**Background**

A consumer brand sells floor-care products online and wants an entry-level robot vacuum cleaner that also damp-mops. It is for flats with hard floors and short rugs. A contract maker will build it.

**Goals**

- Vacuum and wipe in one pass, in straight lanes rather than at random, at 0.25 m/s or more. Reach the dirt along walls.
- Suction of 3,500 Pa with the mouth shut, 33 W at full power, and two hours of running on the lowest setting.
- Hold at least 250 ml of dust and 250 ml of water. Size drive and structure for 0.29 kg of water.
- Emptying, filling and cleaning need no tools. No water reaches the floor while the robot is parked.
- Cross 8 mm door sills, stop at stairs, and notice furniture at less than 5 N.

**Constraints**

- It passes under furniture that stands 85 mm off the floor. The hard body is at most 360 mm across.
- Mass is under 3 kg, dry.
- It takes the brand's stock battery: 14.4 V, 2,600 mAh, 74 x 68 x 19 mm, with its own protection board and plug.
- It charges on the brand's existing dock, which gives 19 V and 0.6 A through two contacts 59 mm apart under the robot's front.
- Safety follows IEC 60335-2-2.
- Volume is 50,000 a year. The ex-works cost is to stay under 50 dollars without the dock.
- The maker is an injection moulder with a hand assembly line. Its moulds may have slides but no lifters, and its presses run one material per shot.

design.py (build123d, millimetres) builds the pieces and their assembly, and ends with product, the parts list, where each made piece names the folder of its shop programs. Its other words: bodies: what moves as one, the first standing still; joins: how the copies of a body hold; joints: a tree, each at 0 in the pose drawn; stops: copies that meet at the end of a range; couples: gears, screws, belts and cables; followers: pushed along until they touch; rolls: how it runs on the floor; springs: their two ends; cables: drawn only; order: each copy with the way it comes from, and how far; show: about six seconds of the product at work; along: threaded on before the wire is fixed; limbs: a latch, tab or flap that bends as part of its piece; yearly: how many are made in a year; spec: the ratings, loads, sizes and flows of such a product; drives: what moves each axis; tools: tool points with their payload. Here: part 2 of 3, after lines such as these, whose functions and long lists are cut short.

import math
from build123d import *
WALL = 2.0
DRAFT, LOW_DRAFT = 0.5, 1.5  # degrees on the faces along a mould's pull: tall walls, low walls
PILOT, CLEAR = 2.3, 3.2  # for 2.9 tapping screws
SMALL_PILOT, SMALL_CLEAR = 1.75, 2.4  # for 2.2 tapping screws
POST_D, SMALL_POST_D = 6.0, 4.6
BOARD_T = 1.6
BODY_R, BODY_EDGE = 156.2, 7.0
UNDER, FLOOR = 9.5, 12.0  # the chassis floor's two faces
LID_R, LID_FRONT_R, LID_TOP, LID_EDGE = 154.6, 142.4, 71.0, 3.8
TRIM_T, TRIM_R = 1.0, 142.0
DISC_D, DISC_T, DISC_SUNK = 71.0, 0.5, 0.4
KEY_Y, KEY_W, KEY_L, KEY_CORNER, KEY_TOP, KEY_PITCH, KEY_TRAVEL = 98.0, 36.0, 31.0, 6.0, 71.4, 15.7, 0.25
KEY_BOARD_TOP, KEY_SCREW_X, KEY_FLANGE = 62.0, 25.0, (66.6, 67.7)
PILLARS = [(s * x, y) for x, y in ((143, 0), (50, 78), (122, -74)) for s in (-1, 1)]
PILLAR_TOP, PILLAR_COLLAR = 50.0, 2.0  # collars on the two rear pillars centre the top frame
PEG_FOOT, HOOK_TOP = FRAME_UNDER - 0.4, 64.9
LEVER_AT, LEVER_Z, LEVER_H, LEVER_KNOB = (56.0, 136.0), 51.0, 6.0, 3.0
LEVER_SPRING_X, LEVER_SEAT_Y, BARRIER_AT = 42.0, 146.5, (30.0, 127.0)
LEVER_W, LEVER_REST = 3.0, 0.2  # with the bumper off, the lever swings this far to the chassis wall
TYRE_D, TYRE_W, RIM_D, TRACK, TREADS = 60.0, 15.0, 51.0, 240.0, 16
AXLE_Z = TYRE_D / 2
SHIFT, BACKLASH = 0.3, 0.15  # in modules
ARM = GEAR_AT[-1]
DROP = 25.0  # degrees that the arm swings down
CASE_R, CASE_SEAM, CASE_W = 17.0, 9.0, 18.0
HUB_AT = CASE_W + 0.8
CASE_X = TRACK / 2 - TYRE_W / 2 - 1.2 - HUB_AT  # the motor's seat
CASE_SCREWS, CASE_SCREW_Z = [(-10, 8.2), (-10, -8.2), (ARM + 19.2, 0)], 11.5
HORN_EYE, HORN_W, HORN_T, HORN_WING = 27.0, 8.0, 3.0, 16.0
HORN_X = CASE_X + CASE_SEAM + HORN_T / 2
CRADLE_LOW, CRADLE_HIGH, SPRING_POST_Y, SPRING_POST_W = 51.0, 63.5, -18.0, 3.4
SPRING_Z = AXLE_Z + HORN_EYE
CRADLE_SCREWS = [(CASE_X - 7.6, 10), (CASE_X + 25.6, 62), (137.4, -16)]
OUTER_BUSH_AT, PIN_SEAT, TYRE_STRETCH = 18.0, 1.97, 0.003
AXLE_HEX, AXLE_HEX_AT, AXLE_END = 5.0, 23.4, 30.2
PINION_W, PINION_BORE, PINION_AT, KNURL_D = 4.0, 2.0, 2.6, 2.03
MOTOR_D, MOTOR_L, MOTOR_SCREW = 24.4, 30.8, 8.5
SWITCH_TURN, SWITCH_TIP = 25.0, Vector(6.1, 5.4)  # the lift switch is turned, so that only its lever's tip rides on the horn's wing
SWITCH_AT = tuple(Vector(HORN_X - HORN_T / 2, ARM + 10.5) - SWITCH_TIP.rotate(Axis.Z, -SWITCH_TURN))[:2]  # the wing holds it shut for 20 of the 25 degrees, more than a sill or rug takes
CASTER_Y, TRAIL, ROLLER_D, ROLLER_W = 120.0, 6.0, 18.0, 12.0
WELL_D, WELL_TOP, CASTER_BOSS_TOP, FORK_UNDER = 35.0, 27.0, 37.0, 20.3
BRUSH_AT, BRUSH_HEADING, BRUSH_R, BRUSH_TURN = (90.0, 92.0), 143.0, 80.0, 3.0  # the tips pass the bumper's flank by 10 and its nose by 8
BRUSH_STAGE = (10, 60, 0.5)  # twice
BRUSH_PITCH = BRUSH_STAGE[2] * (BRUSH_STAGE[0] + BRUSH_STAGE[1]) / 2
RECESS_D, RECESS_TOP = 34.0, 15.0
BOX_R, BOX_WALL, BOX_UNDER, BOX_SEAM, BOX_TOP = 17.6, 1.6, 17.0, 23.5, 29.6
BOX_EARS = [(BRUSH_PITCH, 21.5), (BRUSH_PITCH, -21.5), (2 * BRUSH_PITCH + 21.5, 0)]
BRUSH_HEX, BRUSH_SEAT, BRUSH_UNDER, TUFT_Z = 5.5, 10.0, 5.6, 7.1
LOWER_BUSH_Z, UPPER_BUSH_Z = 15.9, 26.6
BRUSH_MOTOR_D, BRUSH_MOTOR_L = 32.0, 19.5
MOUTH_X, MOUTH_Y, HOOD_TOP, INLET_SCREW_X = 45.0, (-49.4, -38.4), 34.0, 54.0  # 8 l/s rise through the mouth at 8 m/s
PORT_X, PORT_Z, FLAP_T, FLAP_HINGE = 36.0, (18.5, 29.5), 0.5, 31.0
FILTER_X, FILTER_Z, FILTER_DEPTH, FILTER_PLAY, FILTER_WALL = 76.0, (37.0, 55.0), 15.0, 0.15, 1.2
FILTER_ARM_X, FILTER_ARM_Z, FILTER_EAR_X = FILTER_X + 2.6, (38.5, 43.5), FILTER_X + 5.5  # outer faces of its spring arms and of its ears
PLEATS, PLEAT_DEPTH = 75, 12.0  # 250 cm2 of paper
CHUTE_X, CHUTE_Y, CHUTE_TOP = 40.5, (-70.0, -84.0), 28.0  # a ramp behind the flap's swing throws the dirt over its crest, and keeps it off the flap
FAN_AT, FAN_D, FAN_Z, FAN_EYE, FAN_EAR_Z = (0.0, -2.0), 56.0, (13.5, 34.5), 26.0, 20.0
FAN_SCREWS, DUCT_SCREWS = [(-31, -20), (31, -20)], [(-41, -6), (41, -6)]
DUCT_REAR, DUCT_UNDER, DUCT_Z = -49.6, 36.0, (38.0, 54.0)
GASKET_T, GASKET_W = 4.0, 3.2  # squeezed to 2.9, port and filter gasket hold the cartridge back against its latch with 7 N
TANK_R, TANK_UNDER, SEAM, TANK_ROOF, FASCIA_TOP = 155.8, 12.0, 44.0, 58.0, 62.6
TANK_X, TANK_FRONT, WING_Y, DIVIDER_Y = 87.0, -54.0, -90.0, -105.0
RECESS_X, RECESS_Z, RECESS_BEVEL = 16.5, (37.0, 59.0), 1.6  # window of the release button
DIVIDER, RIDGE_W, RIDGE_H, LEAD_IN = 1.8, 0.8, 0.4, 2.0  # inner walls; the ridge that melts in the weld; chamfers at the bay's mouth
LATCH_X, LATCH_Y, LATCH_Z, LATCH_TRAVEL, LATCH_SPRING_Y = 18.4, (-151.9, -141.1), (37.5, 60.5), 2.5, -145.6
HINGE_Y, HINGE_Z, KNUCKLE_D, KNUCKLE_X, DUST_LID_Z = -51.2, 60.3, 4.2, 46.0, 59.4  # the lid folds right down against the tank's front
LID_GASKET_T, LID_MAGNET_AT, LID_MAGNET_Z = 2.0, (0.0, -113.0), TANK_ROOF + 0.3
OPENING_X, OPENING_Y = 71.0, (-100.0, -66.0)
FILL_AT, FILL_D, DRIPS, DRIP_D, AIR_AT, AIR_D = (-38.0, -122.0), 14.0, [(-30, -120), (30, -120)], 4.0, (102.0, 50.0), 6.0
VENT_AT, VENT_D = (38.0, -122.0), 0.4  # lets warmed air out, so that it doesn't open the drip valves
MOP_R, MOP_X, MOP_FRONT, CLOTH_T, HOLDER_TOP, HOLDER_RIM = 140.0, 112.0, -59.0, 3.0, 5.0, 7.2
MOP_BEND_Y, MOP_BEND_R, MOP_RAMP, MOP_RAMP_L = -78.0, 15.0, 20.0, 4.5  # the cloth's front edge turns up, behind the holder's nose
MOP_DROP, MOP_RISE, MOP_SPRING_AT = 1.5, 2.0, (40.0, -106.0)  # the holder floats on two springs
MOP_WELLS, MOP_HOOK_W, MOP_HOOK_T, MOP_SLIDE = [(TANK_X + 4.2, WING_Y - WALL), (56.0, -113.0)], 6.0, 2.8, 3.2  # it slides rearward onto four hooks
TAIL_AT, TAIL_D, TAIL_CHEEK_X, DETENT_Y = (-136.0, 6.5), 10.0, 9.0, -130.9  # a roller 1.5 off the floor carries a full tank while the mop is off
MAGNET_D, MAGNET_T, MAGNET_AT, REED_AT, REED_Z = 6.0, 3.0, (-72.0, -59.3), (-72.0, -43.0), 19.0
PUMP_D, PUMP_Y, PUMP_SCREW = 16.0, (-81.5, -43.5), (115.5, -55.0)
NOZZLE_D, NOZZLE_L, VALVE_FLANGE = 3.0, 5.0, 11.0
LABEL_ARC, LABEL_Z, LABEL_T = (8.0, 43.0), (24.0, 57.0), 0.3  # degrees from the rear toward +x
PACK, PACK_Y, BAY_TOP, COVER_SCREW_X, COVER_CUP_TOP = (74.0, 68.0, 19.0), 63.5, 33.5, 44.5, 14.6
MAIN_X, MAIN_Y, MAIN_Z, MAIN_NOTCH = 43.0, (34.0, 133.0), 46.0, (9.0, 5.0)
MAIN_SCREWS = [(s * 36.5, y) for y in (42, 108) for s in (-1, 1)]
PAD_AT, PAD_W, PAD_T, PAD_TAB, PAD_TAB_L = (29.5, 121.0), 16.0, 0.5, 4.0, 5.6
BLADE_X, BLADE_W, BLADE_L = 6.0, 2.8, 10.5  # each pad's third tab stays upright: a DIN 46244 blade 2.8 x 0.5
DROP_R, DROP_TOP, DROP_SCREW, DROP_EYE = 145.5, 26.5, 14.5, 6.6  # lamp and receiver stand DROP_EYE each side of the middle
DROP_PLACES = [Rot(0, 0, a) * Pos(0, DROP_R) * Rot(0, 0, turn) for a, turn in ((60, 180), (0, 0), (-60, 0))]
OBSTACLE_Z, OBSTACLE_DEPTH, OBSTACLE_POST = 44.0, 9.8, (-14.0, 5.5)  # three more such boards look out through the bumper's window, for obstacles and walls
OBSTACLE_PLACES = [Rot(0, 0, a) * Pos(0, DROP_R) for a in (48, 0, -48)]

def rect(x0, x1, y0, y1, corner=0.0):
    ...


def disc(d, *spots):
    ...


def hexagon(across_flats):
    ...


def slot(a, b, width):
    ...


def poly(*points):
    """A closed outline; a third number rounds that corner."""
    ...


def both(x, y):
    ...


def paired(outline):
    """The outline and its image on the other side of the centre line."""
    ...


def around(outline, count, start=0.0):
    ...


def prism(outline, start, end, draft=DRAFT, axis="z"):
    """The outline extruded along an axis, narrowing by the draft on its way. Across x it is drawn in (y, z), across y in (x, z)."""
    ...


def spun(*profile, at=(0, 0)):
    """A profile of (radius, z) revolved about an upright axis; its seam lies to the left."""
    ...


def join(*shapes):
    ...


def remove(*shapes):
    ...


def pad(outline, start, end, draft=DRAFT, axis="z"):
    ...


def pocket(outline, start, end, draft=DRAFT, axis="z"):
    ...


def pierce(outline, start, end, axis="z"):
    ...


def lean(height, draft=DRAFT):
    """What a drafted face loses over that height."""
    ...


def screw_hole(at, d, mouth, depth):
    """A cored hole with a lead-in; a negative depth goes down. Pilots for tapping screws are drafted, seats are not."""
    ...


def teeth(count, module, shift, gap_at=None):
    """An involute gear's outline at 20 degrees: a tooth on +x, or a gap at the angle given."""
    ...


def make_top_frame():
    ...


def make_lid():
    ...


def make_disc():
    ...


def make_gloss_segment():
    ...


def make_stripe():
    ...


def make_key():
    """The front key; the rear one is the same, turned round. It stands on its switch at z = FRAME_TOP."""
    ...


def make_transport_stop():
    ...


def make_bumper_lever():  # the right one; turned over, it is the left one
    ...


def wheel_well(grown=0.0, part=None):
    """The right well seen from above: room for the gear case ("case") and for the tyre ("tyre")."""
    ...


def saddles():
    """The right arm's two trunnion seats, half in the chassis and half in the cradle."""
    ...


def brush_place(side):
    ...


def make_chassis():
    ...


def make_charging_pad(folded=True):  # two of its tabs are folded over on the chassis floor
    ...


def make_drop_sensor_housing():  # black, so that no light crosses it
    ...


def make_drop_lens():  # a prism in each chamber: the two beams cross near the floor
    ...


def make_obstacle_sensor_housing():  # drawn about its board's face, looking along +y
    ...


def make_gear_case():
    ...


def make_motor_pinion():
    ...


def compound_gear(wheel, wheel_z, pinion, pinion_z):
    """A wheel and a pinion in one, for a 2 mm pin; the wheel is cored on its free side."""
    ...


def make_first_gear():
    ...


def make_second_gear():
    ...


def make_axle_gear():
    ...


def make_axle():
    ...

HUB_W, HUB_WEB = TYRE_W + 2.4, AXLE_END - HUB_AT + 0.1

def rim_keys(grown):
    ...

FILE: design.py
def make_wheel_hub():
    r = RIM_D / 2
    with BuildPart() as hub:
        join(spun((0, 0), (r + 1.5, 0), (r + 1.5, 1), (r, 1.2), (r, HUB_W - 1.2), (r + 1.5, HUB_W - 1), (r + 1.5, HUB_W), (0, HUB_W)))  # the tyre lies between two flanges
        pad(rim_keys(0), 0.5, TYRE_W - 3.8, 0)
        pocket(disc(RIM_D - 2 * WALL), 0, HUB_WEB, 1)
        pocket(disc(RIM_D - 2 * WALL - 0.3), HUB_W, HUB_WEB + 1.8, LOW_DRAFT)
        pad(disc(10), HUB_WEB, AXLE_HEX_AT - HUB_AT, LOW_DRAFT)
        pad(around(rect(4, RIM_D / 2 - 1, -0.6, 0.6), 6, 30), HUB_WEB, 6)
        pocket(hexagon(AXLE_HEX + 0.2), AXLE_HEX_AT - HUB_AT, HUB_WEB)
        pierce(disc(CLEAR), 0, HUB_W)
    return hub.part


def make_tyre():
    bore = RIM_D / 2 * (1 - TYRE_STRETCH)  # stretched over the hub's outer flange, it only just grips the rim, and keeps its diameter
    groove = rect(TYRE_D / 2 - 2, TYRE_D / 2 + 1, -2.5, 2.5)
    with BuildPart() as tyre:
        join(spun((bore, 0), (TYRE_D / 2 - lean(TYRE_W / 2), 0, 1), (TYRE_D / 2, TYRE_W / 2), (TYRE_D / 2 - lean(TYRE_W / 2), TYRE_W, 1), (bore - lean(TYRE_W), TYRE_W)))
        pocket(rim_keys(0.1), 0, TYRE_W - 4.8)
        pocket(around(groove, TREADS, 180 / TREADS), 0, TYRE_W / 2)  # straight across, so that a sill's edge drops in
        pocket(around(groove, TREADS, 180 / TREADS), TYRE_W, TYRE_W / 2)
    return tyre.part


def spring_post_room(top):
    return prism(rect(HORN_X - SPRING_POST_W / 2, HORN_X + SPRING_POST_W / 2, SPRING_POST_Y - SPRING_POST_W - 1.6, SPRING_POST_Y + 6), CRADLE_LOW, top)


def make_right_wheel_cradle():
    back, barb = SPRING_POST_Y - SPRING_POST_W, SPRING_Z + 1  # the spring's post has a gusset in front and a barb over the hook
    post = poly((back, CRADLE_LOW), (back - 0.1, barb), (back - 1.1, barb), (back - 1.1, barb + 1), (back + 0.4, barb + 3), (SPRING_POST_Y - 0.1, barb + 3), (SPRING_POST_Y, SPRING_Z - 3.4), (SPRING_POST_Y + 5, CRADLE_LOW))
    ears = Sketch() + [slot((x, y), (x + (6 if x < CASE_X else -6), y), 7) for x, y in CRADLE_SCREWS]
    height = CRADLE_LOW - AXLE_Z
    slot_end = ARM - height * math.tan(math.radians(DROP)) - HORN_W / 2 / math.cos(math.radians(DROP))  # the horn stops here when the wheel hangs
    with BuildPart() as cradle:
        pad(wheel_well(2.2, "case"), AXLE_Z, CRADLE_LOW)
        pad(wheel_well(2.2, "tyre"), AXLE_Z, CRADLE_HIGH)
        pad(ears, AXLE_Z, AXLE_Z + WALL, 0)
        pocket(wheel_well(0.15, "case"), AXLE_Z, CRADLE_LOW - WALL)
        pocket(wheel_well(0.15, "tyre"), AXLE_Z, CRADLE_HIGH - WALL)
        pad(rect(HORN_X - 6, HORN_X + 3, -1, 1), CRADLE_LOW - WALL, AXLE_Z + CASE_R, 0)  # the robot's weight rests on this stop
        join(spring_post_room(CRADLE_HIGH) & prism(post, HORN_X - 3, HORN_X + 3, 0, "x"))
        pierce(rect(HORN_X - 2.2, HORN_X + 2.2, back - 1.7, back), CRADLE_LOW - WALL, CRADLE_LOW)  # lets the mould reach the barb
        pad(Pos(*SWITCH_AT) * Rot(0, 0, 90 - SWITCH_TURN) * disc(2.06, *both(3.25, 0)), CRADLE_LOW, CRADLE_LOW + 5.5, 0)
        pierce(rect(HORN_X - 2.2, HORN_X + 2.2, slot_end, ARM + HORN_WING + 0.5) + disc(CLEAR, *CRADLE_SCREWS), AXLE_Z, CRADLE_LOW)
        remove(*saddles())
    return cradle.part


def make_left_wheel_cradle():
    with BuildPart() as cradle:
        join(make_right_wheel_cradle().mirror(Plane.YZ))
    return cradle.part


def coil(outer, wire, length):
    with BuildPart() as spring:
        pad(disc(outer) - disc(outer - 2 * wire), 0, length, 0)
    return spring.part


# outer diameter, wire, fitted length, free length, active coils
WHEEL_SPRING = (6.5, 0.8, ARM - HORN_W / 2 - SPRING_POST_Y, 38.0, 45)  # pulls with 12 N; its hooks, round the post and through the horn's eye, are not drawn
LEVER_SPRING = (4.4, 0.4, LEVER_SEAT_Y - LEVER_AT[1] - LEVER_W / 2, 13.0, 6)
LATCH_SPRING = (6.0, 0.5, LATCH_Z[0] - TANK_UNDER - WALL, 31.0, 12)
MOP_SPRING = (6.6, 0.4, TANK_UNDER - HOLDER_TOP, 14.5, 6)  # the pair presses the cloth on the floor with 2.3 N


def make_wheel_spring():
    return coil(*WHEEL_SPRING[:3])


def make_lever_spring():
    return coil(*LEVER_SPRING[:3])


def make_latch_spring():
    return coil(*LATCH_SPRING[:3])


def make_mop_spring():
    return coil(*MOP_SPRING[:3])


# ================================================================ caster, drawn about its swivel
ROLLER_AT = (-TRAIL, ROLLER_D / 2)


def make_caster_fork():
    y, z = ROLLER_AT
    side = poly((y - 5, FORK_UNDER), (y - 3.3, z - 3.4, 3), (y + 2.4, z - 3.4, 2.6), (7, FORK_UNDER))
    with BuildPart() as fork:
        pad(disc(30), FORK_UNDER, FORK_UNDER + WALL, 0)
        pad(disc(8.4), FORK_UNDER + WALL, WELL_TOP)
        join(prism(paired(rect(ROLLER_W / 2 + 0.25, ROLLER_W / 2 + 2.9, -20, 20)), FORK_UNDER, 0) & prism(side, -12, 12, 0, "x"))
        remove(screw_hole((0, 0), 4.0, FORK_UNDER, WELL_TOP - FORK_UNDER))
        pierce(disc(1.96, ROLLER_AT), -12, 12, "x")
    return fork.part


def make_caster_roller():
    w, crown, fall = ROLLER_W / 2, 25, 1.2
    r = ROLLER_D / 2 + crown * (math.hypot(w, fall) / w - 1)  # the corner that the crown rounds off
    with BuildPart() as roller:
        join(spun((1.08, -w), (r - fall, -w, 0.8), (r, 0, crown), (r - fall, w, 0.8), (1.08, w)))
        for end in (-w, w):
            pocket(disc(2 * r - 6) - disc(5.6), end, math.copysign(1, end))
    return roller.part


STEM_GROOVE = CASTER_BOSS_TOP + 0.15
STEM_PROFILE = [(0, FORK_UNDER - 1.3), (3.2, FORK_UNDER - 1.3), (3.2, FORK_UNDER), (2.03, FORK_UNDER), (2.03, WELL_TOP - 0.5), (1.98, WELL_TOP - 0.3), (1.98, STEM_GROOVE + 1.8), (1.7, STEM_GROOVE + 2.1), (0, STEM_GROOVE + 2.1)]


def make_caster_stem():
    with BuildPart() as stem:
        join(spun(*STEM_PROFILE))
        pierce(disc(5) - disc(3.2), STEM_GROOVE, STEM_GROOVE + 0.65)  # for a DIN 6799 clip
    return stem.part


# ================================================================ side brush drive, drawn about the brush's axis with x to the motor
def box_outline(radius):
    return slot((0, 0), (2 * BRUSH_PITCH, 0), 2 * radius)


def box_ears():
    return Sketch() + [slot(ear, (min(ear[0], 2 * BRUSH_PITCH + 5), ear[1] / 2), 5.6) for ear in BOX_EARS]


def make_brush_case():
    floor = BOX_UNDER + BOX_WALL
    with BuildPart() as case:
        pad(box_outline(BOX_R), BOX_SEAM, BOX_UNDER, LOW_DRAFT)
        pad(box_ears(), BOX_SEAM, BOX_SEAM - BOX_WALL, 0)
        pocket(box_outline(BOX_R - BOX_WALL), BOX_SEAM, floor, LOW_DRAFT)
        pad(disc(13), floor, RECESS_TOP, LOW_DRAFT)  # the bush's seat, and pilot in the chassis
        pad(disc(13), floor, LOWER_BUSH_Z + 2.9, 0)
        pad(disc(4.6, (BRUSH_PITCH, 0)), floor, floor + 0.2, 0)
        remove(screw_hole((0, 0), 9.96, LOWER_BUSH_Z + 2.9, -2.9), prism(disc(7.6), RECESS_TOP, LOWER_BUSH_Z, -3), prism(disc(PIN_SEAT, (BRUSH_PITCH, 0)), BOX_UNDER, 20, 0))
        pierce(disc(SMALL_CLEAR, *BOX_EARS), BOX_UNDER, BOX_SEAM)
    return case.part


def make_brush_cover():
    ceiling, motor = BOX_TOP - BOX_WALL, 2 * BRUSH_PITCH
    with BuildPart() as cover:
        pad(box_outline(BOX_R), BOX_SEAM, BOX_TOP, LOW_DRAFT)
        pad(box_ears(), BOX_SEAM, BOX_SEAM + BOX_WALL, 0)
        pocket(box_outline(BOX_R - BOX_WALL), BOX_SEAM, ceiling, LOW_DRAFT)
        pad(disc(8) + disc(4.6, (BRUSH_PITCH, 0)), ceiling, UPPER_BUSH_Z, 0)
        pad(disc(8), BOX_TOP, BOX_TOP + 1.2, 0)
        remove(screw_hole((0, 0), 4.97, UPPER_BUSH_Z, 3), screw_hole((BRUSH_PITCH, 0), 2.05, UPPER_BUSH_Z, 2.45))
        pierce(disc(SMALL_CLEAR, *BOX_EARS) + disc(6.1, (motor, 0)) + disc(2.2, (motor, MOTOR_SCREW), (motor, -MOTOR_SCREW)), BOX_SEAM, BOX_TOP)
    return cover.part


def make_brush_idler():
    return compound_gear(BRUSH_STAGE, (26.4, 23.4), BRUSH_STAGE, 19)


def make_brush_gear():
    _, count, module = BRUSH_STAGE
    with BuildPart() as gear:
        pad(teeth(count, module, -SHIFT, gap_at=0), 19, 23, 0)
        pierce(disc(25) - disc(6.4), 20.6, 23)
        pad(disc(2.9), 23, 29.2)  # upper journal
        pad(disc(6.9), 19, 13.5)  # lower journal
        pad(hexagon(BRUSH_HEX), 13.5, BRUSH_SEAT + 0.1)
        remove(screw_hole((0, 0), SMALL_PILOT, BRUSH_SEAT + 0.1, 11))
    return gear.part


def make_bristle_tuft():
    """Seven bundles of nylon that fan out from one root and droop to the floor."""
    with BuildPart() as tuft:
        pad(tuft_root(), TUFT_Z - 0.6, TUFT_Z + 0.6, 0)
        for k in range(-3, 4):
            root, tip = Vector(26.2, 0.42 * k, TUFT_Z), Vector(BRUSH_R * math.cos(0.028 * k), BRUSH_R * math.sin(0.028 * k), 0.45)
            side = Plane(root, x_dir=(tip.X - root.X, tip.Y - root.Y, 0), z_dir=(tip.Y - root.Y, root.X - tip.X, 0))
            run, fall = math.hypot(tip.X - root.X, tip.Y - root.Y), tip.Z - root.Z
            join(side * prism(poly((0, 0.4), (0, -0.4), (run, fall - 0.4), (run, fall + 0.4)), -0.3, 0.3, 0))
    return tuft.part


def tuft_root():
    return rect(19, 27, -1.7, 1.7)


def make_side_brush():
    with BuildPart() as brush:
        pad(disc(20) + around(rect(8, 25, -2.9, 2.9, 1), 3), BRUSH_UNDER, TUFT_Z + 1.5, 0)
        pad(disc(10.4), TUFT_Z + 1.5, 13.5)
        pierce(hexagon(BRUSH_HEX + 0.15), BRUSH_SEAT, 13.5)
        pierce(disc(5), BRUSH_UNDER, BRUSH_SEAT - 1.6)
        pierce(disc(SMALL_CLEAR), BRUSH_UNDER, BRUSH_SEAT)
        pierce(around(tuft_root(), 3), TUFT_Z - 0.6, TUFT_Z + 0.6)  # the tufts' roots are moulded in
    return brush.part


def make_hair_guard():
    with BuildPart() as felt:
        pad(disc(14) - disc(7), 0, 1.5, 0)
    return felt.part


# ================================================================ air way
def port_outline(grown=0.0):
    return rect(-PORT_X - grown, PORT_X + grown, PORT_Z[0] - grown, PORT_Z[1] + grown, 3 + grown)


def filter_outline(grown=0.0):
    return rect(-FILTER_X - grown, FILTER_X + grown, FILTER_Z[0] - grown, FILTER_Z[1] + grown, max(2 + grown, 0.5))


def hood(grown):
    """The suction duct's room, or its outside: it rises from the mouth and curves back to the port."""
    rear, front, top = MOUTH_Y[0] - grown, MOUTH_Y[1] + grown, HOOD_TOP - WALL + grown
    side = poly((rear - 1, FLOOR), (front + 1, FLOOR), (front + 1, top), (rear - 1, top)) & poly((rear - 5, FLOOR - 1), (front + lean(1), FLOOR - 1), (front - lean(top - FLOOR), top, 9 + grown), (rear - 5, top))
    return prism(rect(-MOUTH_X - grown, MOUTH_X + grown, rear, front + 3), FLOOR, top + 1) & prism(side, -60, 60, 0, "x")

def make_suction_duct():
    bosses = both(INLET_SCREW_X, sum(MOUTH_Y) / 2)
    with BuildPart() as duct:
        join(hood(WALL))
        pad(slot(*bosses, 11.2), FLOOR, FLOOR + WALL, LOW_DRAFT)
        pad(disc(10.4, *bosses), FLOOR + WALL, 20, LOW_DRAFT)
        remove(hood(0), prism(disc(POST_D + 0.5, *bosses), FLOOR, 18, LOW_DRAFT))
        pierce(disc(CLEAR, *bosses), 18, 20)
        pierce(port_outline(), MOUTH_Y[0] - 5, MOUTH_Y[0] + 1, "y")
    return duct.part


def make_inlet_frame():
    bosses, rear = both(INLET_SCREW_X, sum(MOUTH_Y) / 2), MOUTH_Y[0] - 2.5
    with BuildPart() as frame:
        pad(poly((-60, rear, 2), (60, rear, 2), (60, MOUTH_Y[1] + 5, 6), (-60, MOUTH_Y[1] + 5, 6)), UNDER, UNDER - WALL, 1)
        pad(rect(-MOUTH_X - 4, MOUTH_X + 4, rear + lean(WALL, 1), rear + 2), UNDER - WALL, UNDER - 5, 1)  # backs the lip
        pad(disc(POST_D, *bosses), UNDER, 17.9, LOW_DRAFT)
        pocket(rect(-MOUTH_X, MOUTH_X, *MOUTH_Y, 2), UNDER, UNDER - WALL, -LOW_DRAFT)
        remove(*[screw_hole(at, PILOT, 17.9, -8.4) for at in bosses])
    return frame.part


def make_inlet_lip():
    with BuildPart() as lip:
        pad(rect(-MOUTH_X - 4, MOUTH_X + 4, 0.5, UNDER - 0.2, 1), 0, 1, 0)
    return lip.part


def make_port_gasket():
    with BuildPart() as gasket:
        pad(port_outline(GASKET_W) - port_outline(), 0, GASKET_T, 0)
    return gasket.part


def make_dust_flap():
    """Glued inside the tank above the port: the air lifts it, and it keeps the dust in when the cartridge is out."""
    with BuildPart() as flap:
        pad(rect(-PORT_X - 3, PORT_X + 3, PORT_Z[0] - 2 - FLAP_HINGE, 4, 2), 0, FLAP_T, 0)
    return flap.part


def make_filter_gasket():
    with BuildPart() as gasket:
        pad(filter_outline(GASKET_W - FILTER_WALL) - filter_outline(-FILTER_WALL), 0, GASKET_T, 0)
    return gasket.part


def make_fan_seal():
    with BuildPart() as ring:
        pad(disc(44) - disc(FAN_EYE + 1), 0, 2, 0)
    return ring.part


DUCT_X = FILTER_X + GASKET_W - FILTER_WALL


def duct_outline(inset=0.0):
    """The fan duct from above: it narrows from the filter to the fan's eye."""
    nose = FAN_AT[1] + 24 - inset
    side = [(DUCT_X - inset, DUCT_REAR + inset), (DUCT_X - inset, DUCT_REAR + 9 - 0.7 * inset, 5 - inset), (44 - 0.65 * inset, -27 - 0.8 * inset, 10 + inset), (14 - inset / 2, nose, 16 - inset)]
    return poly(*side, *[(-x, *rest) for x, *rest in reversed(side)])


def make_fan_duct():
    floor, top = DUCT_Z
    with BuildPart() as duct:
        pad(duct_outline() + slot(*DUCT_SCREWS, 8), DUCT_UNDER, floor, 0)
        pad(rect(-DUCT_X, DUCT_X, DUCT_REAR, DUCT_REAR + WALL), DUCT_UNDER, floor - 3, 0)  # lower land of the gasket
        pad(duct_outline() - duct_outline(2.1), floor, top)
        pocket(rect(GASKET_W - DUCT_X, DUCT_X - GASKET_W, DUCT_REAR - 2, DUCT_REAR + 4), floor, top, -DRAFT)
        pierce(disc(FAN_EYE, FAN_AT) + disc(CLEAR, *DUCT_SCREWS), DUCT_UNDER, floor)
    return duct.part


def make_fan_duct_cover():
    top = DUCT_Z[1]
    with BuildPart() as cover:
        pad(duct_outline(), top, top + WALL, 0)
        pad(rect(-DUCT_X, DUCT_X, DUCT_REAR, DUCT_REAR + WALL), top + WALL, top + 3, 0)  # upper land of the gasket
        pad(duct_outline(2.1) - duct_outline(3.3), top, top - 1.2, 0)  # locates it for welding
    return cover.part


def make_air_cup():
    """On the pump's nozzle; its lip seals on the face of the tank's valve, up to 1.3 off centre."""
    bore, lip = NOZZLE_D / 2 - 0.1, PUMP_Y[0] - WING_Y - 0.45
    with BuildPart() as cup:
        join(spun((bore, 0), (2.8, 0), (2.8, NOZZLE_L), (4.3, lip), (3.4, lip), (bore, NOZZLE_L - 0.5)))
    return cup.part


# ================================================================ cartridge
def tank_round(inset):
    """The body of revolution that the cartridge's rear wall follows; it is widest at the weld."""
    r, under = TANK_R - inset, TANK_UNDER + (inset and WALL)
    return spun((0, under), (r - lean(SEAM - under), under, BODY_EDGE - inset), (r, SEAM), (r - lean(70 - SEAM, 1), 70), (0, 70))


def tank_plan(inset):
    x, front, wing = TANK_X - inset, TANK_FRONT - inset, WING_Y - inset
    return poly((-x, front, 3 - inset), (x, front, 3 - inset), (x, wing), (170, wing), (170, -170), (-170, -170), (-170, wing), (-x, wing))


def latch_well(grown=0.0):
    return rect(-LATCH_X - 0.4 - grown, LATCH_X + 0.4 + grown, -170, LATCH_Y[1] + 0.4 + grown)


def mop_wells(grown=0.0):
    return paired(Sketch() + [rect(x - 4.2 - grown, x + 4.2 + grown, y - 11.4 - grown, y + grown) for x, y in MOP_WELLS])


def dust_room(grown=0.0):
    x = TANK_X - WALL + grown
    return rect(-x, x, DIVIDER_Y - grown, TANK_FRONT - WALL + grown)


def water_room(grown=0.0):
    """Its rear wall is left to tank_round."""
    return rect(-170, 170, -165, WING_Y - WALL + grown) - rect(grown - TANK_X, TANK_X - grown, DIVIDER_Y - DIVIDER + grown, 0) - latch_well(DIVIDER - grown) - mop_wells(DIVIDER - grown)


def weld_line():
    """Unbroken round the water and round each dry well in it; round the dust chamber, but for the filter's opening."""
    near, far = (DIVIDER - RIDGE_W) / 2, (DIVIDER + RIDGE_W) / 2
    wet = lambda grown: water_room(grown) & disc(2 * (TANK_R - WALL + grown))
    dry = dust_room(far) - dust_room(near) - rect(-FILTER_EAR_X, FILTER_EAR_X, TANK_FRONT - 5, 0)
    return [wet(far) - wet(near), dry]


def tank_half(end):
    """Walls and floor (or roof) from the weld to z = end: dust chamber in front, water behind, and dry wells for latch and mop hooks."""
    floor = end + math.copysign(WALL, SEAM - end)
    with BuildPart() as half:
        join(prism(tank_plan(0), SEAM, end) & tank_round(0))
        pocket(dust_room() + mop_wells(), SEAM, floor)
        remove(prism(water_room(), SEAM, floor) & tank_round(WALL), prism(latch_well(), SEAM, floor) & tank_round(WALL))
    return half.part


def notch(half_width, end, corner):
    """Across y: an opening that runs from the weld to z = end."""
    narrow, past = half_width - lean(abs(end - SEAM)), SEAM + math.copysign(2, SEAM - end)
    tip = [(s * narrow, end, corner) if corner else (s * narrow, end) for s in (1, -1)]
    return poly((-half_width - lean(2), past), (half_width + lean(2), past), *tip)


def release_window(end):
    """The half of the release button's window that runs to z = end, with its bevelled rim."""
    outline, foot = notch(RECESS_X, end, 1), RECESS_BEVEL - TANK_R
    return prism(outline, foot, foot - 4, -45, "y") + prism(outline, foot, -151.5, 0, "y")


def chute():
    """Its ramp and two cheeks, and the hollow under the ramp."""
    (foot, crest), floor = CHUTE_Y, TANK_UNDER + WALL
    block = prism(rect(-CHUTE_X - DIVIDER, CHUTE_X + DIVIDER, crest - WALL, TANK_FRONT - 1), floor, CHUTE_TOP)
    way = prism(rect(-CHUTE_X, CHUTE_X, crest - 5, 0), CHUTE_TOP, floor) & prism(poly((0, floor), (foot, floor), (crest, CHUTE_TOP), (0, CHUTE_TOP)), -60, 60, 0, "x")
    under = poly((foot - 0.8, TANK_UNDER), (crest + 1.2, CHUTE_TOP - 4), (crest, CHUTE_TOP - 4), (crest - 0.2, TANK_UNDER))
    return block - way, prism(rect(0.2 - CHUTE_X, CHUTE_X - 0.2, crest - 5, 0), TANK_UNDER, CHUTE_TOP) & prism(under, -60, 60, 0, "x")


def tail_cheeks():
    """They carry the tail roller and ramp it over a sill; the mop holder clicks behind a rib on each."""
    (y, z), x = TAIL_AT, TAIL_CHEEK_X
    side = poly((y + 28, TANK_UNDER), (y + 3, z - 3.3, 6), (y - 3.8, z - 3.3, 2.5), (y - 7, TANK_UNDER))
    cheeks = prism(paired(rect(ROLLER_W / 2 + 0.25, x, y - 10, y + 30)), TANK_UNDER, 0) & prism(side, -12, 12, 0, "x")
    rib = poly((x - 0.5, DETENT_Y + 3), (x + 0.9, DETENT_Y + 0.5), (x + 0.9, DETENT_Y), (x - 0.5, DETENT_Y - 1.2))
    return cheeks, prism(paired(rib), TANK_UNDER, HOLDER_TOP)


def make_tank_base():
    floor, (u, v), (ramp, hollow) = TANK_UNDER + WALL, MAGNET_AT, chute()
    hook_windows = Sketch() + [rect(x - MOP_HOOK_W / 2 - 0.3, x + MOP_HOOK_W / 2 + 0.3, y - 6.9, y - 0.5) for x, y in MOP_WELLS]
    front = TANK_FRONT - lean(SEAM - TANK_UNDER)
    with BuildPart() as base:
        join(tank_half(TANK_UNDER))
        for ridge in weld_line():  # the energy director: it is drawn as moulded, and melts into the top
            pad(ridge, SEAM, SEAM + RIDGE_H, 35)
        pad(disc(3.8, (0, LATCH_SPRING_Y)), floor, 28)  # guides the latch's spring
        pad(paired(rect(11.2, 12.8, LATCH_Y[1] - 4, LATCH_Y[1] + 1)), floor, LATCH_Z[0] - LATCH_TRAVEL)  # the latch's lower stop
        pad(rect(u - 3, u + 3, v - 4.5, TANK_FRONT - 1) - rect(u - MAGNET_T / 2 - 0.05, u + MAGNET_T / 2 + 0.05, v - MAGNET_D / 2 - 0.1, 0), floor, floor + 3, 0)  # holds the magnet parallel to the reed
        join(ramp, *tail_cheeks())
        remove(hollow)
        pierce(disc(1.96, TAIL_AT), -12, 12, "x")
        pierce(poly((front - LEAD_IN, TANK_UNDER), (front + 1, TANK_UNDER), (front + 1, TANK_UNDER + LEAD_IN + 1)), -TANK_X, TANK_X, "x")  # leads it into the bay
        pierce(disc(DRIP_D, *DRIPS) + paired(hook_windows), TANK_UNDER, floor)
        remove(release_window(RECESS_Z[0]))
        pierce(port_outline() + notch(FILTER_ARM_X + FILTER_PLAY, FILTER_Z[0] - FILTER_PLAY, 0), TANK_FRONT + 1, TANK_FRONT - 3.5, "y")
    return base.part


def weld_guides(play):
    """Ribs of the top that reach down inside the base's walls; a negative play sinks them into the top's own."""
    x, r = TANK_X - WALL, TANK_R - WALL
    ribs = [rect(x - 2, x - play, y - 0.7, y + 0.7) for y in (-78, -98)] + [rect(60 - 0.7, 60 + 0.7, DIVIDER_Y + play, DIVIDER_Y + 2)]
    return paired(Sketch() + ribs + [Rot(0, 0, a) * rect(-0.7, 0.7, play - r, 2 - r) for a in (14, 42)])


def make_tank_top():
    ceiling, r = TANK_ROOF - WALL, TANK_R - lean(TANK_ROOF - SEAM, 1)
    lug = poly((TANK_FRONT - 4, TANK_ROOF), (HINGE_Y + 2.3, TANK_ROOF), (HINGE_Y + 2.1, HINGE_Z + 2.1, 2), (HINGE_Y - 2.4, HINGE_Z + 2.1, 2))
    with BuildPart() as top:
        join(tank_half(TANK_ROOF))
        fascia = spun((r - WALL, TANK_ROOF), (r, TANK_ROOF), (TANK_R - lean(FASCIA_TOP - 0.4 - SEAM, 1), FASCIA_TOP - 0.4), (r - 0.5, FASCIA_TOP), (r - WALL + 0.1, FASCIA_TOP))
        join(fascia & prism(tank_plan(0), SEAM, 70), prism(latch_well(DIVIDER), TANK_ROOF, FASCIA_TOP) & tank_round(1))
        remove(prism(latch_well(), SEAM, LATCH_Z[1]) & tank_round(WALL))
        for s in (-1, 1):
            join(prism(lug, s * (KNUCKLE_X - 1), s * (KNUCKLE_X + 7), 0, "x") & prism(rect(s * (KNUCKLE_X + 0.3), s * (KNUCKLE_X + 4.7), HINGE_Y - 8, HINGE_Y + 5), TANK_ROOF, 70))
            pierce(disc(2.15, (HINGE_Y, HINGE_Z)), s * KNUCKLE_X, s * (KNUCKLE_X + 5), "x")
        pad(disc(MAGNET_D + 3.4, LID_MAGNET_AT), ceiling, TANK_ROOF - MAGNET_T - 1.4, LOW_DRAFT)
        pierce(disc(MAGNET_D + 0.1, LID_MAGNET_AT), TANK_ROOF - MAGNET_T, TANK_ROOF)
        pad(weld_guides(-0.6), SEAM, ceiling, -DRAFT)
        pad(weld_guides(0.1), SEAM, SEAM - 2, LOW_DRAFT)
        pierce(rect(-OPENING_X, OPENING_X, *OPENING_Y, 3) + disc(FILL_D, FILL_AT), ceiling, TANK_ROOF)
        remove(spun((0, ceiling), (1.5, ceiling), (VENT_D / 2, TANK_ROOF - 0.6), (VENT_D / 2, TANK_ROOF), (0, TANK_ROOF), at=VENT_AT))  # coned, for a stout core pin
        pierce(rect(-7.4, 7.4, LATCH_Y[0] - 0.3, LATCH_Y[0] + 3.8), LATCH_Z[1], FASCIA_TOP)  # for the hook
        remove(release_window(RECESS_Z[1]))
        pierce(notch(FILTER_ARM_X + FILTER_PLAY, FILTER_Z[1] + FILTER_PLAY, 0), TANK_FRONT + 1, TANK_FRONT - 3.5, "y")
        pierce(disc(AIR_D, AIR_AT), WING_Y + 1, WING_Y - 3, "y")
    return top.part


def make_tail_roller():
    r, w = TAIL_D / 2, ROLLER_W / 2
    with BuildPart() as roller:
        join(spun((1.08, -w), (r - lean(w), -w, 0.8), (r, 0), (r - lean(w), w, 0.8), (1.08, w)))
        for end in (-w, w):
            pocket(disc(2 * r - 2.8) - disc(4.8), end, math.copysign(1.5, end))
    return roller.part


def make_release_button():
    (rear, front), (under, top) = LATCH_Y, LATCH_Z
    hook = poly((rear, top - 1), (rear + 3.8, top - 1), (rear + 3.7, FASCIA_TOP), (rear + 0.9, HOOK_TOP), (rear, HOOK_TOP))  # its ramp lets the cartridge click in
    with BuildPart() as button:
        pad(rect(-LATCH_X, LATCH_X, under, top, 1), rear, front, DRAFT, "y")
        pad(rect(-LATCH_X + 1, LATCH_X - 1, under - 5, under + 1), rear, rear + 1.6, DRAFT, "y")  # apron that hides the spring
        pad(paired(rect(3.3, 4.7, under - 2, under + 1)), rear, front - 1, DRAFT, "y")  # the spring sits between these
        join(prism(hook, -8, 8, 0, "x") & prism(rect(-7, 7, top - 3, 70), rear, front, DRAFT, "y"))
        pocket(rect(-RECESS_X + 1.2, RECESS_X - 1.2, under + 2, top - 3, 1.5), rear, front - 1.8, DRAFT, "y")  # finger pocket
    return button.part


def dust_opening(grown):
    return rect(-OPENING_X - grown, OPENING_X + grown, OPENING_Y[0] - grown, OPENING_Y[1] + grown, 3 + grown)


def make_dust_lid():
    with BuildPart() as lid:
        pad(rect(-OPENING_X - 6, OPENING_X + 6, OPENING_Y[0] - 6, TANK_FRONT - 4.3, 3), DUST_LID_Z, DUST_LID_Z + WALL, 0)
        pad(rect(-KNUCKLE_X, KNUCKLE_X, TANK_FRONT - 5, HINGE_Y), DUST_LID_Z, DUST_LID_Z + WALL, 0)
        pad(dust_opening(-0.6) - dust_opening(-1.9), DUST_LID_Z, DUST_LID_Z - 2.7, 0)
        pad(rect(-9, 9, LID_MAGNET_AT[1] - 10, OPENING_Y[0] - 2, 3), DUST_LID_Z, DUST_LID_Z + WALL, 0)  # tab to lift it by
        pad(disc(MAGNET_D + 3, LID_MAGNET_AT), LID_MAGNET_Z, DUST_LID_Z, 0)
        pad(disc(MAGNET_D + 5, LID_MAGNET_AT), DUST_LID_Z + WALL, LID_MAGNET_Z + MAGNET_T + 1, 60)  # coned, so that it slides under the top frame
        pierce(disc(MAGNET_D + 0.1, LID_MAGNET_AT), LID_MAGNET_Z, LID_MAGNET_Z + MAGNET_T)
        for s in (-1, 1):
            pad(disc(KNUCKLE_D, (HINGE_Y, HINGE_Z)), s * (KNUCKLE_X - 9), s * KNUCKLE_X, 0, "x")
            pierce(disc(PIN_SEAT, (HINGE_Y, HINGE_Z)), s * KNUCKLE_X, s * (KNUCKLE_X - 7.3), "x")
    return lid.part


def make_lid_gasket():  # squeezed to 1.4, it asks 3 N of the magnets' 7
    with BuildPart() as gasket:
        pad(dust_opening(4) - dust_opening(0.6), 0, LID_GASKET_T, 0)
    return gasket.part


def make_filter_frame():
    rear, wall, middle = TANK_FRONT - FILTER_DEPTH, TANK_FRONT - WALL, sum(FILTER_Z) / 2
    x, t, land = FILTER_ARM_X, 1.3, GASKET_W - FILTER_WALL
    arm = poly((FILTER_X - 1, rear), (x - 0.6, rear), (x - 0.1, rear + 2), (x, wall - 4), (x + 0.6, wall - 1.3), (x + 0.6, wall - 0.75), (x, wall), (x, TANK_FRONT - 1),
               (x - t, TANK_FRONT - 1), (x - t - 0.1, rear + 1.5), (FILTER_X - 1, rear + 1.5))  # its barb gives 0.45, and the two let go at 8 N
    with BuildPart() as frame:
        pad(rect(-FILTER_EAR_X, FILTER_EAR_X, FILTER_Z[0] - land, FILTER_Z[1] + land, 2), TANK_FRONT, TANK_FRONT + 1.5, 0, "y")
        pad(paired(rect(FILTER_EAR_X - WALL, FILTER_EAR_X, middle - 6, middle + 6, 0.8)), TANK_FRONT + 1.5, TANK_FRONT + 10, DRAFT, "y")  # ears to pull it by
        pad(filter_outline(), TANK_FRONT, rear, DRAFT, "y")
        pad(paired(arm), *reversed(FILTER_ARM_Z))
        pocket(filter_outline(-FILTER_WALL), TANK_FRONT + 1.5, rear + 1.5, DRAFT, "y")
        pierce(Sketch() + [rect(u - 2.3, u + 2.3, middle - 7.2, middle + 7.2) for u in range(-69, 70, 6)], rear, rear + 1.5, "y")  # coarse screen
    return frame.part


def make_filter_sponge():
    with BuildPart() as sponge:
        pad(filter_outline(-FILTER_WALL - 0.1), 0, 3, 0)
    return sponge.part


def make_fill_plug():
    r = FILL_D / 2
    with BuildPart() as plug:
        join(spun((0, 1.5), (r + 2.5, 1.5, 0.6), (r + 2.5, 0), (r + 0.3, 0), (r + 0.3, -WALL), (r + 0.8, -WALL - 0.3), (r - 0.6, -5), (r - 1.8, -5), (r - 1.8, 0), (0, 0)))
        pad(slot((0, 0), (-r - 7, 0), 7), 0.4, 1.5, 0)  # tab to lift it by
    return plug.part


def mop_outline(grown=0.0):
    return disc(2 * (MOP_R + grown)) & rect(-MOP_X - grown, MOP_X + grown, -170, 0)


def mop_bend(z):
    """Across x: the rounded corner and the front end of the cloth's layer that lies at height z."""
    a, r = math.radians(MOP_RAMP), MOP_BEND_R - z
    corner = MOP_BEND_Y + r * math.tan(a / 2)
    run = r * math.tan(a / 2) + MOP_RAMP_L
    return (corner, z, r), (corner + run * math.cos(a), z + run * math.sin(a))


def tail_notch():
    x = TAIL_CHEEK_X + 4.4
    return rect(-x, x, -170, DETENT_Y + 17)


def mop_toes():
    """From above: what each hook has over the tank's floor."""
    return paired(Sketch() + [rect(x - MOP_HOOK_W / 2, x + MOP_HOOK_W / 2, y - 6.8 - MOP_HOOK_T, y - 6.6) for x, y in MOP_WELLS])


def make_mop_holder():
    plate, toe, t = HOLDER_TOP, TANK_UNDER + WALL + MOP_DROP, MOP_HOOK_T
    (_, (heel_y, heel_z)), (under, (y0, z0)), (over, (y1, _)) = mop_bend(0), mop_bend(CLOTH_T), mop_bend(plate)
    side = poly((-150, CLOTH_T), under, (y0, z0), (heel_y + 0.2, heel_z - 0.2), (heel_y + 1, heel_z - 0.2), (MOP_FRONT, HOLDER_RIM - 1), (MOP_FRONT, HOLDER_RIM), (y1, HOLDER_RIM), over, (-150, plate))
    x, y = TAIL_CHEEK_X + 1.1, DETENT_Y
    detent = poly((x, y + 27), (x, y + 0.05), (x - 0.9, y - 0.7), (x - 0.9, y - 1.2), (x, y - 2.8), (x + WALL, y - 2.8), (x + WALL, y + 27))  # the two let go at 12 N
    seats = both(*MOP_SPRING_AT)
    with BuildPart() as holder:
        join(prism(mop_outline(), HOLDER_RIM, 0) & prism(side, -170, 170, 0, "x"))  # its nose is a ramp of 25 degrees
        pierce(poly((heel_y + 1.8, HOLDER_RIM), (heel_y + 2, heel_z + 2.2), (MOP_FRONT - 2, HOLDER_RIM)), WALL - MOP_X, MOP_X - WALL, "x")
        pad((mop_outline(-0.2) - mop_outline(-1.6)) & rect(-170, 170, -170, MOP_BEND_Y), plate, HOLDER_RIM, 0)
        pierce(tail_notch() + disc(8, *DRIPS), CLOTH_T, HOLDER_RIM)
        pad(paired(detent), CLOTH_T, plate + 3.5)
        pad(paired(rect(69.3, 70.7, -116, -94) + rect(17.3, 18.7, -136, -124)), plate, TANK_UNDER - MOP_RISE)  # meet the tank when the holder is pushed up
        pad(disc(MOP_SPRING[0] - 2 * MOP_SPRING[1] + 0.09, *seats) - disc(3.4, *seats), plate, plate + 2.8, 0)  # the springs grip these
        pierce(mop_toes(), CLOTH_T, plate)  # lets the mould reach under the toes
        for u, v in MOP_WELLS:
            back = v - 6.8
            hook = poly((back + t + 0.1, plate), (back + 0.2, plate), (back, toe), (back - t + 0.8, toe), (back - t, toe + 0.6), (back - t + 0.1, toe + WALL), (back + t - 0.1, toe + WALL))
            join(prism(hook, -170, 170, 0, "x") & prism(paired(rect(u - MOP_HOOK_W / 2, u + MOP_HOOK_W / 2, -170, 0)), plate, toe + 5))
    return holder.part


def make_mop_cloth():
    (under, heel), (over, top) = mop_bend(0), mop_bend(CLOTH_T)
    with BuildPart() as cloth:
        join(prism(mop_outline(1) - tail_notch(), 0, HOLDER_RIM, 0) & prism(poly((-150, 0), under, heel, top, over, (-150, CLOTH_T)), -170, 170, 0, "x"))
    return cloth.part


def make_label():
    r = TANK_R + 0.02
    wedge = poly((0, 0), *[(200 * math.sin(math.radians(a)), -200 * math.cos(math.radians(a))) for a in LABEL_ARC])
    with BuildPart() as label:
        pad((disc(2 * (r + LABEL_T)) - disc(2 * r)) & wedge, *LABEL_Z, 0)
    return label.part


# ================================================================ circuit boards, bare
def bare_board(outline, holes):
    with BuildPart() as board:
        pad(outline, 0, BOARD_T, 0)
        pierce(holes, 0, BOARD_T)
    return board.part


def main_board_outline():
    x, depth = MAIN_NOTCH
    return rect(-MAIN_X, MAIN_X, *MAIN_Y, 4) - rect(-x, x, MAIN_Y[1] - depth, MAIN_Y[1] + depth, 2)  # the front sensors' leads rise through the notch


def key_board_outline():
    return rect(-KEY_SCREW_X - 4, KEY_SCREW_X + 4, -15, 15, 2)


def encoder_board_outline():
    return rect(-12, 12, -11, 20, 3)


def drop_board_outline():
    return rect(-10, DROP_SCREW + 3.5, -4, 4, 1)


def make_main_board():
    return bare_board(main_board_outline(), disc(CLEAR, *MAIN_SCREWS))


def make_key_board():
    return bare_board(key_board_outline(), disc(SMALL_CLEAR, *both(KEY_SCREW_X, 0)))


def make_encoder_board():
    return bare_board(encoder_board_outline(), disc(6.6) + disc(2.6, *both(MOTOR_D / 3, 0)))


def make_drop_board():
    return bare_board(drop_board_outline(), disc(SMALL_CLEAR, (DROP_SCREW, 0)))


# ================================================================ bought parts
def pan_screw(d, length, head_d, head_h, point):
    with BuildPart() as screw:
        join(spun((0, -length), (d / 2 - min(point, 0.4 * d), -length), (d / 2, point - length), (d / 2, 0), (head_d / 2, 0), (head_d / 2, head_h, head_h / 2), (0, head_h)))
        pierce(rect(-d / 2, d / 2, -d / 8, d / 8) + rect(-d / 8, d / 8, -d / 2, d / 2), head_h / 2, head_h)
    return screw.part


def make_washer_head_screw():
    with BuildPart() as screw:
        join(pan_screw(2.2, 5, 4.2, 1.8, 1.2))
        pad(disc(10), 0, 0.6, 0)
    return screw.part


def make_pin(length):
    with BuildPart() as pin:
        pad(disc(2), 0, length, 0)
        chamfer(pin.edges().filter_by(GeomType.CIRCLE), 0.2)
    return pin.part


def ring(outer, bore, length):
    with BuildPart() as part:
        pad(disc(outer) - disc(bore) if bore else disc(outer), 0, length, 0)
        chamfer(part.edges().filter_by(GeomType.CIRCLE), 0.2)
    return part.part


def make_e_clip():
    with BuildPart() as clip:
        pad(disc(7) - disc(3.2) - poly((0, 0.9), (0, -0.9), (4, -1.9), (4, 1.9)), 0, 0.6, 0)
    return clip.part


def motor_can(d, length, boss, thread):
    """A brushed motor: its seat is z = 0, its screws lie along y and its terminals along x."""
    with BuildPart() as motor:
        join(spun((1.02, 1.2), (boss / 2, 1.2), (boss / 2, 0), (d / 2, 0, 0.9), (d / 2, 2.5 - length), (d / 2 - 0.5, 2.5 - length), (d / 2 - 0.5, -length), (3, -length), (3, -length - 1.2), (1.02, -length - 1.2)))
        pad(paired(rect(d / 3 - 0.2, d / 3 + 0.2, -1.2, 1.2)), -length, -length - 2.5, 0)
        pierce(disc(thread, (0, MOTOR_SCREW), (0, -MOTOR_SCREW)), -3.6, 0)
    return motor.part


def motor_shaft(rear, front):
    with BuildPart() as shaft:
        pad(disc(2), -rear, front, 0)
        chamfer(shaft.edges().filter_by(GeomType.CIRCLE), 0.2)
        pad(disc(KNURL_D), PINION_AT, PINION_AT + PINION_W, 0)
    return shaft.part


def make_fan_housing():
    (under, top), r = FAN_Z, FAN_D / 2
    ears = Sketch() + [slot((x - FAN_AT[0], y - FAN_AT[1]), (0, 0), 7) for x, y in FAN_SCREWS]
    with BuildPart() as housing:
        pad(disc(FAN_D) + rect(-r - 8, 0, 9, r), under, top, 0)
        pad(ears, FAN_EAR_Z, FAN_EAR_Z + WALL, 0)
        pierce(disc(FAN_D - 4.4, (0.5, 0.9)) + rect(-r - 8, 0, 10.2, r - 1.3), under + 4, top - 1.2)  # volute and outlet; the driver lies under it
        pad(disc(20), under + 4, under + 9, 0)  # stator
        pierce(disc(FAN_EYE), top - 2, top)
        pierce(disc(3.04), under + 1, under + 9)
        pierce(disc(CLEAR, *[(x - FAN_AT[0], y - FAN_AT[1]) for x, y in FAN_SCREWS]), FAN_EAR_Z, FAN_EAR_Z + WALL)
    return housing.part


def make_fan_impeller():
    under, top = FAN_Z[0] + 5, FAN_Z[1] - 1.8
    vane = (disc(37, (5, -16)) - disc(35, (5, -16))) & (disc(48) - disc(25)) & rect(0, 30, -30, 10)
    with BuildPart() as impeller:
        join(spun((0, under - 3.9), (1.5, under - 3.9), (1.5, under + 4.1), (10.5, under + 4.1), (10.5, under), (24, under), (24, under + 1), (11.5, under + 1), (11.5, under + 5.5), (0, under + 8)))
        pad(around(vane, 9), under + 1, top - 1, 0)
        pad(disc(48) - disc(FAN_EYE), top - 1, top, 0)  # shroud
    return impeller.part


def make_pump():
    x, z = AIR_AT
    with BuildPart() as pump:
        pad(disc(PUMP_D, AIR_AT), *PUMP_Y, 0, "y")
        pad(disc(NOZZLE_D, AIR_AT), PUMP_Y[0], PUMP_Y[0] - NOZZLE_L, 0, "y")
        pad(slot((x, PUMP_SCREW[1]), PUMP_SCREW, 7), z - 1, z + 1, 0)
        pad(rect(x - 5.2, x - 4.8, z - 1, z + 1) + rect(x + 4.8, x + 5.2, z - 1, z + 1), PUMP_Y[1], PUMP_Y[1] + 2, 0, "y")  # terminals
        pierce(disc(1.6, AIR_AT), PUMP_Y[0] - NOZZLE_L, PUMP_Y[0] + 4, "y")
        pierce(disc(CLEAR, PUMP_SCREW), z - 1, z + 1)
    return pump.part


def duckbill(seat, bore, flange):
    """A silicone check valve whose stem is squeezed into a hole of a wall; its lips are drawn parted."""
    r = seat / 2 + 0.2
    with BuildPart() as valve:
        join(spun((bore / 2 + 0.7, 1), (flange / 2, 1, 0.4), (flange / 2, 0), (r, 0), (r, -WALL - 0.1), (r + 0.4, -WALL - 0.4), (1.2, -6), (0.65, -6), (bore / 2, -WALL), (bore / 2, 0.2)))
    return valve.part


def make_battery():
    with BuildPart() as pack:
        pad(rect(-PACK[0] / 2, PACK[0] / 2, 0, PACK[2], 6), -PACK[1] / 2, PACK[1] / 2, 0, "y")
    return pack.part


def make_pleats():
    inset = FILTER_WALL + 0.12
    x = FILTER_X - inset - 0.2
    folds = [(-x + x * k / PLEATS, (PLEAT_DEPTH - 1) * (k % 2)) for k in range(2 * PLEATS + 1)]
    with BuildPart() as media:
        pad(poly(*folds, *[(u, v + 1) for u, v in reversed(folds)]), FILTER_Z[0] + inset, FILTER_Z[1] - inset, 0)
    return media.part


def make_hook_tape(length):  # its hooks sink into the cloth
    with BuildPart() as tape:
        pad(rect(-length / 2, length / 2, -8, 8), CLOTH_T - 1, CLOTH_T, 0)
    return tape.part


def make_receptacle():
    with BuildPart() as sleeve:
        pad(rect(-1.9, 1.9, -1.1, 1.1, 0.5), 0, 13, 0)
        pierce(rect(-BLADE_W / 2 - 0.05, BLADE_W / 2 + 0.05, 0.01 - PAD_T / 2, PAD_T / 2 - 0.01), 0, 7)
    return sleeve.part


def make_reed_sensor():
    with BuildPart() as sensor:
        pad(rect(-10, 10, -7, 3, 1), 0, 3, 0)
        pierce(disc(SMALL_CLEAR), 0, 3)
    return sensor.part


def make_light_barrier():
    with BuildPart() as fork:
        pad(rect(-7, 7, -3, 3), 0, 10, 0)
        pierce(rect(-2.6, 2.6, -3, 3), 2.5, 10)
    return fork.part


def make_lift_switch():
    """Subminiature microswitch, 13 x 6, about the middle of its two holes; its lever lies to -y."""
    with BuildPart() as case:
        pad(rect(-6.4, 6.4, -5, 1.5, 0.4), 0, 5.8, 0)
        pad(Sketch() + [rect(x - 0.25, x + 0.25, 1.5, 5) for x in (-5.08, 0, 5.08)], 2.3, 3.5, 0)
        pierce(disc(2, *both(3.25, 0)), 0, 5.8)
        pierce(disc(1.3, (-5.4, -5.3)), 1.2, 4.6)
    return case.part


def make_lift_switch_lever():
    with BuildPart() as lever:
        pad(disc(1.2, (-5.4, -5.3)) + poly((-5.4, -5.15), (5.4, -5.8), (5.4, -6.1), (-5.4, -5.45)), 1.3, 4.5, 0)
    return lever.part


def make_key_switch():
    with BuildPart() as body:
        pad(rect(-3, 3, -3, 3), 0, 3.5, 0)
        pad(paired(rect(3, 4.5, 1.9, 2.6) + rect(3, 4.5, -2.6, -1.9)), 0, 0.3, 0)
        pierce(disc(3.7), 2.45, 3.5)
    return body.part


def make_key_switch_button():
    with BuildPart() as button:
        pad(disc(3.5), 2.7, 5, 0)
    return button.part


# ================================================================ places; of each pair, copy 1 is the left one
SIDES = (-1, 1)
OVER, OVER_Y, TO_REAR, TO_FRONT = Rot(180, 0, 0), Rot(0, 180, 0), Rot(90, 0, 0), Rot(-90, 0, 0)
ARMS = [Plane((s * CASE_X, ARM, AXLE_Z), x_dir=(0, -1, 0), z_dir=(s, 0, 0)).location for s in SIDES]
ENCODERS = [arm * Pos(0, 0, -MOTOR_L) * turn for arm, turn in zip(ARMS, (OVER_Y, OVER))]
SWITCHES = [Pos(-SWITCH_AT[0], SWITCH_AT[1], CRADLE_LOW + 5.8) * Rot(0, 0, 90 + SWITCH_TURN) * OVER, Pos(*SWITCH_AT, CRADLE_LOW) * Rot(0, 0, 90 - SWITCH_TURN)]
BRUSHES = [brush_place(s) for s in SIDES]
BRUSH_MOTORS = [place * Pos(2 * BRUSH_PITCH, 0, BOX_TOP) * OVER_Y for place in BRUSHES]
KEYS = [Pos(0, KEY_Y) * Rot(0, 0, a) for a in (0, 180)]
KEY_SWITCHES = [Pos(0, KEY_Y + s * KEY_PITCH / 2, KEY_BOARD_TOP) for s in (1, -1)]
CASTER, HERE = Pos(0, CASTER_Y), Pos(0, 0, 0)

OBSTACLES = [place * Pos(0, 0, OBSTACLE_Z) for place in OBSTACLE_PLACES]
RECEPTACLES = [Pos(x + BLADE_X, y + PAD_W / 2, UNDER + BLADE_L - 6.5) for x, y in both(*PAD_AT)]
FLAP = Pos(0, TANK_FRONT - WALL - lean(SEAM - FLAP_HINGE), FLAP_HINGE) * Rot(90 - DRAFT, 0, 0)
LEVER_MID, MAIN_TOP = LEVER_Z + LEVER_H / 2, MAIN_Z + BOARD_T
SCREWS = {  # tapping screws 2.9 x 9.5, by what they hold
    "frame": [Pos(*at, PILLAR_TOP - WALL) * OVER for at in PILLARS],
    "cradles": [Pos(s * x, y, AXLE_Z + WALL) for s in SIDES for x, y in CRADLE_SCREWS],
    "inlet": [Pos(*at, 20) for at in both(INLET_SCREW_X, sum(MOUTH_Y) / 2)],
    "fan": [Pos(*at, FAN_EAR_Z + WALL) for at in FAN_SCREWS],
    "duct": [Pos(*at, DUCT_Z[0]) for at in DUCT_SCREWS],
    "pump": [Pos(*PUMP_SCREW, AIR_AT[1] + 1)],
    "board": [Pos(*at, MAIN_TOP) for at in MAIN_SCREWS],
    "battery": [Pos(*at, COVER_CUP_TOP - 1.9) * OVER for at in both(COVER_SCREW_X, PACK_Y)],
}
SMALL_SCREWS = {  # tapping screws 2.2 x 9.5
    **{f"arm {n}": [arm * Pos(*at, CASE_SCREW_Z) for at in CASE_SCREWS] for n, arm in enumerate(ARMS, 1)},
    **{f"brush {n}": [Pos(s * BRUSH_AT[0], BRUSH_AT[1], BRUSH_SEAT - 1.6) * OVER] for n, s in enumerate(SIDES, 1)},
    "brush drives": [place * Pos(*ear, BOX_SEAM + BOX_WALL) for place in BRUSHES for ear in BOX_EARS],
    "sensors": [place * Pos(DROP_SCREW, 0, DROP_TOP + BOARD_T) for place in DROP_PLACES] + [Pos(*REED_AT, REED_Z + 3)],
    "obstacle sensors": [place * Pos(*OBSTACLE_POST, BOARD_T - 4) for place in OBSTACLES],
}

if __name__ == "__main__":
    screw, small_screw, short_screw = pan_screw(2.9, 9.5, 5.5, 2.4, 2.3), pan_screw(2.2, 9.5, 4.2, 1.8, 1.8), pan_screw(2.2, 6.5, 4.2, 1.8, 1.8)
    wheel_motor_screw, hub_screw, brush_motor_screw = pan_screw(3, 5, 5.6, 2.4, 0.35), pan_screw(3, 8, 5.6, 2.4, 0.35), pan_screw(2, 4, 4, 1.6, 0.25)
    washer_screw, gear_pin, short_pin = make_washer_head_screw(), make_pin(16), make_pin(12)
    key, transport_stop, lever, lever_spring = make_key(), make_transport_stop(), make_bumper_lever(), make_lever_spring()
    gear_case, pinion, first_gear, second_gear, axle_gear = make_gear_case(), make_motor_pinion(), make_first_gear(), make_second_gear(), make_axle_gear()
    axle, hub, tyre, wheel_spring, encoder_board = make_axle(), make_wheel_hub(), make_tyre(), make_wheel_spring(), make_encoder_board()
    wheel_motor, wheel_shaft, encoder_magnet = motor_can(MOTOR_D, MOTOR_L, 6.45, 3), motor_shaft(MOTOR_L + 6.5, 7.5), ring(14, 1.97, 2.5)
    inner_bush, outer_bush, lift_switch, lift_lever = ring(8, 4, 4), ring(9, 6, 4), make_lift_switch(), make_lift_switch_lever()
    brush_case, brush_cover, brush_idler, brush_gear = make_brush_case(), make_brush_cover(), make_brush_idler(), make_brush_gear()
    brush, tuft, hair_guard, lower_bush, upper_bush = make_side_brush(), make_bristle_tuft(), make_hair_guard(), ring(10, 7, 3), ring(5, 3, 3)
    brush_motor, brush_shaft = motor_can(BRUSH_MOTOR_D, BRUSH_MOTOR_L, 6, 2), motor_shaft(BRUSH_MOTOR_L, 7.5)
    charging_pad, drop_housing, drop_board, barrier = make_charging_pad(), make_drop_sensor_housing(), make_drop_board(), make_light_barrier()
    key_switch, key_button, fan_seal, drip_valve, magnet = make_key_switch(), make_key_switch_button(), make_fan_seal(), duckbill(DRIP_D, 2.2, 8), ring(MAGNET_D, 0, MAGNET_T)
    drop_lens, obstacle_housing, receptacle, mop_spring, roller_pin = make_drop_lens(), make_obstacle_sensor_housing(), make_receptacle(), make_mop_spring(), make_pin(18)
    assembly = Compound(children=[
        HERE * make_chassis(),  # Chassis-1
        HERE * make_top_frame(),  # Top frame-1
        HERE * make_lid(),  # Lid-1
        Pos(0, 0, LID_TOP - DISC_SUNK) * make_disc(),  # Disc-1
        Pos(0, 0, LID_TOP - TRIM_T) * make_gloss_segment(),  # Gloss segment-1
        Pos(0, 0, LID_TOP - TRIM_T) * make_stripe(),  # Stripe-1
        *[place * key for place in KEYS],  # Key
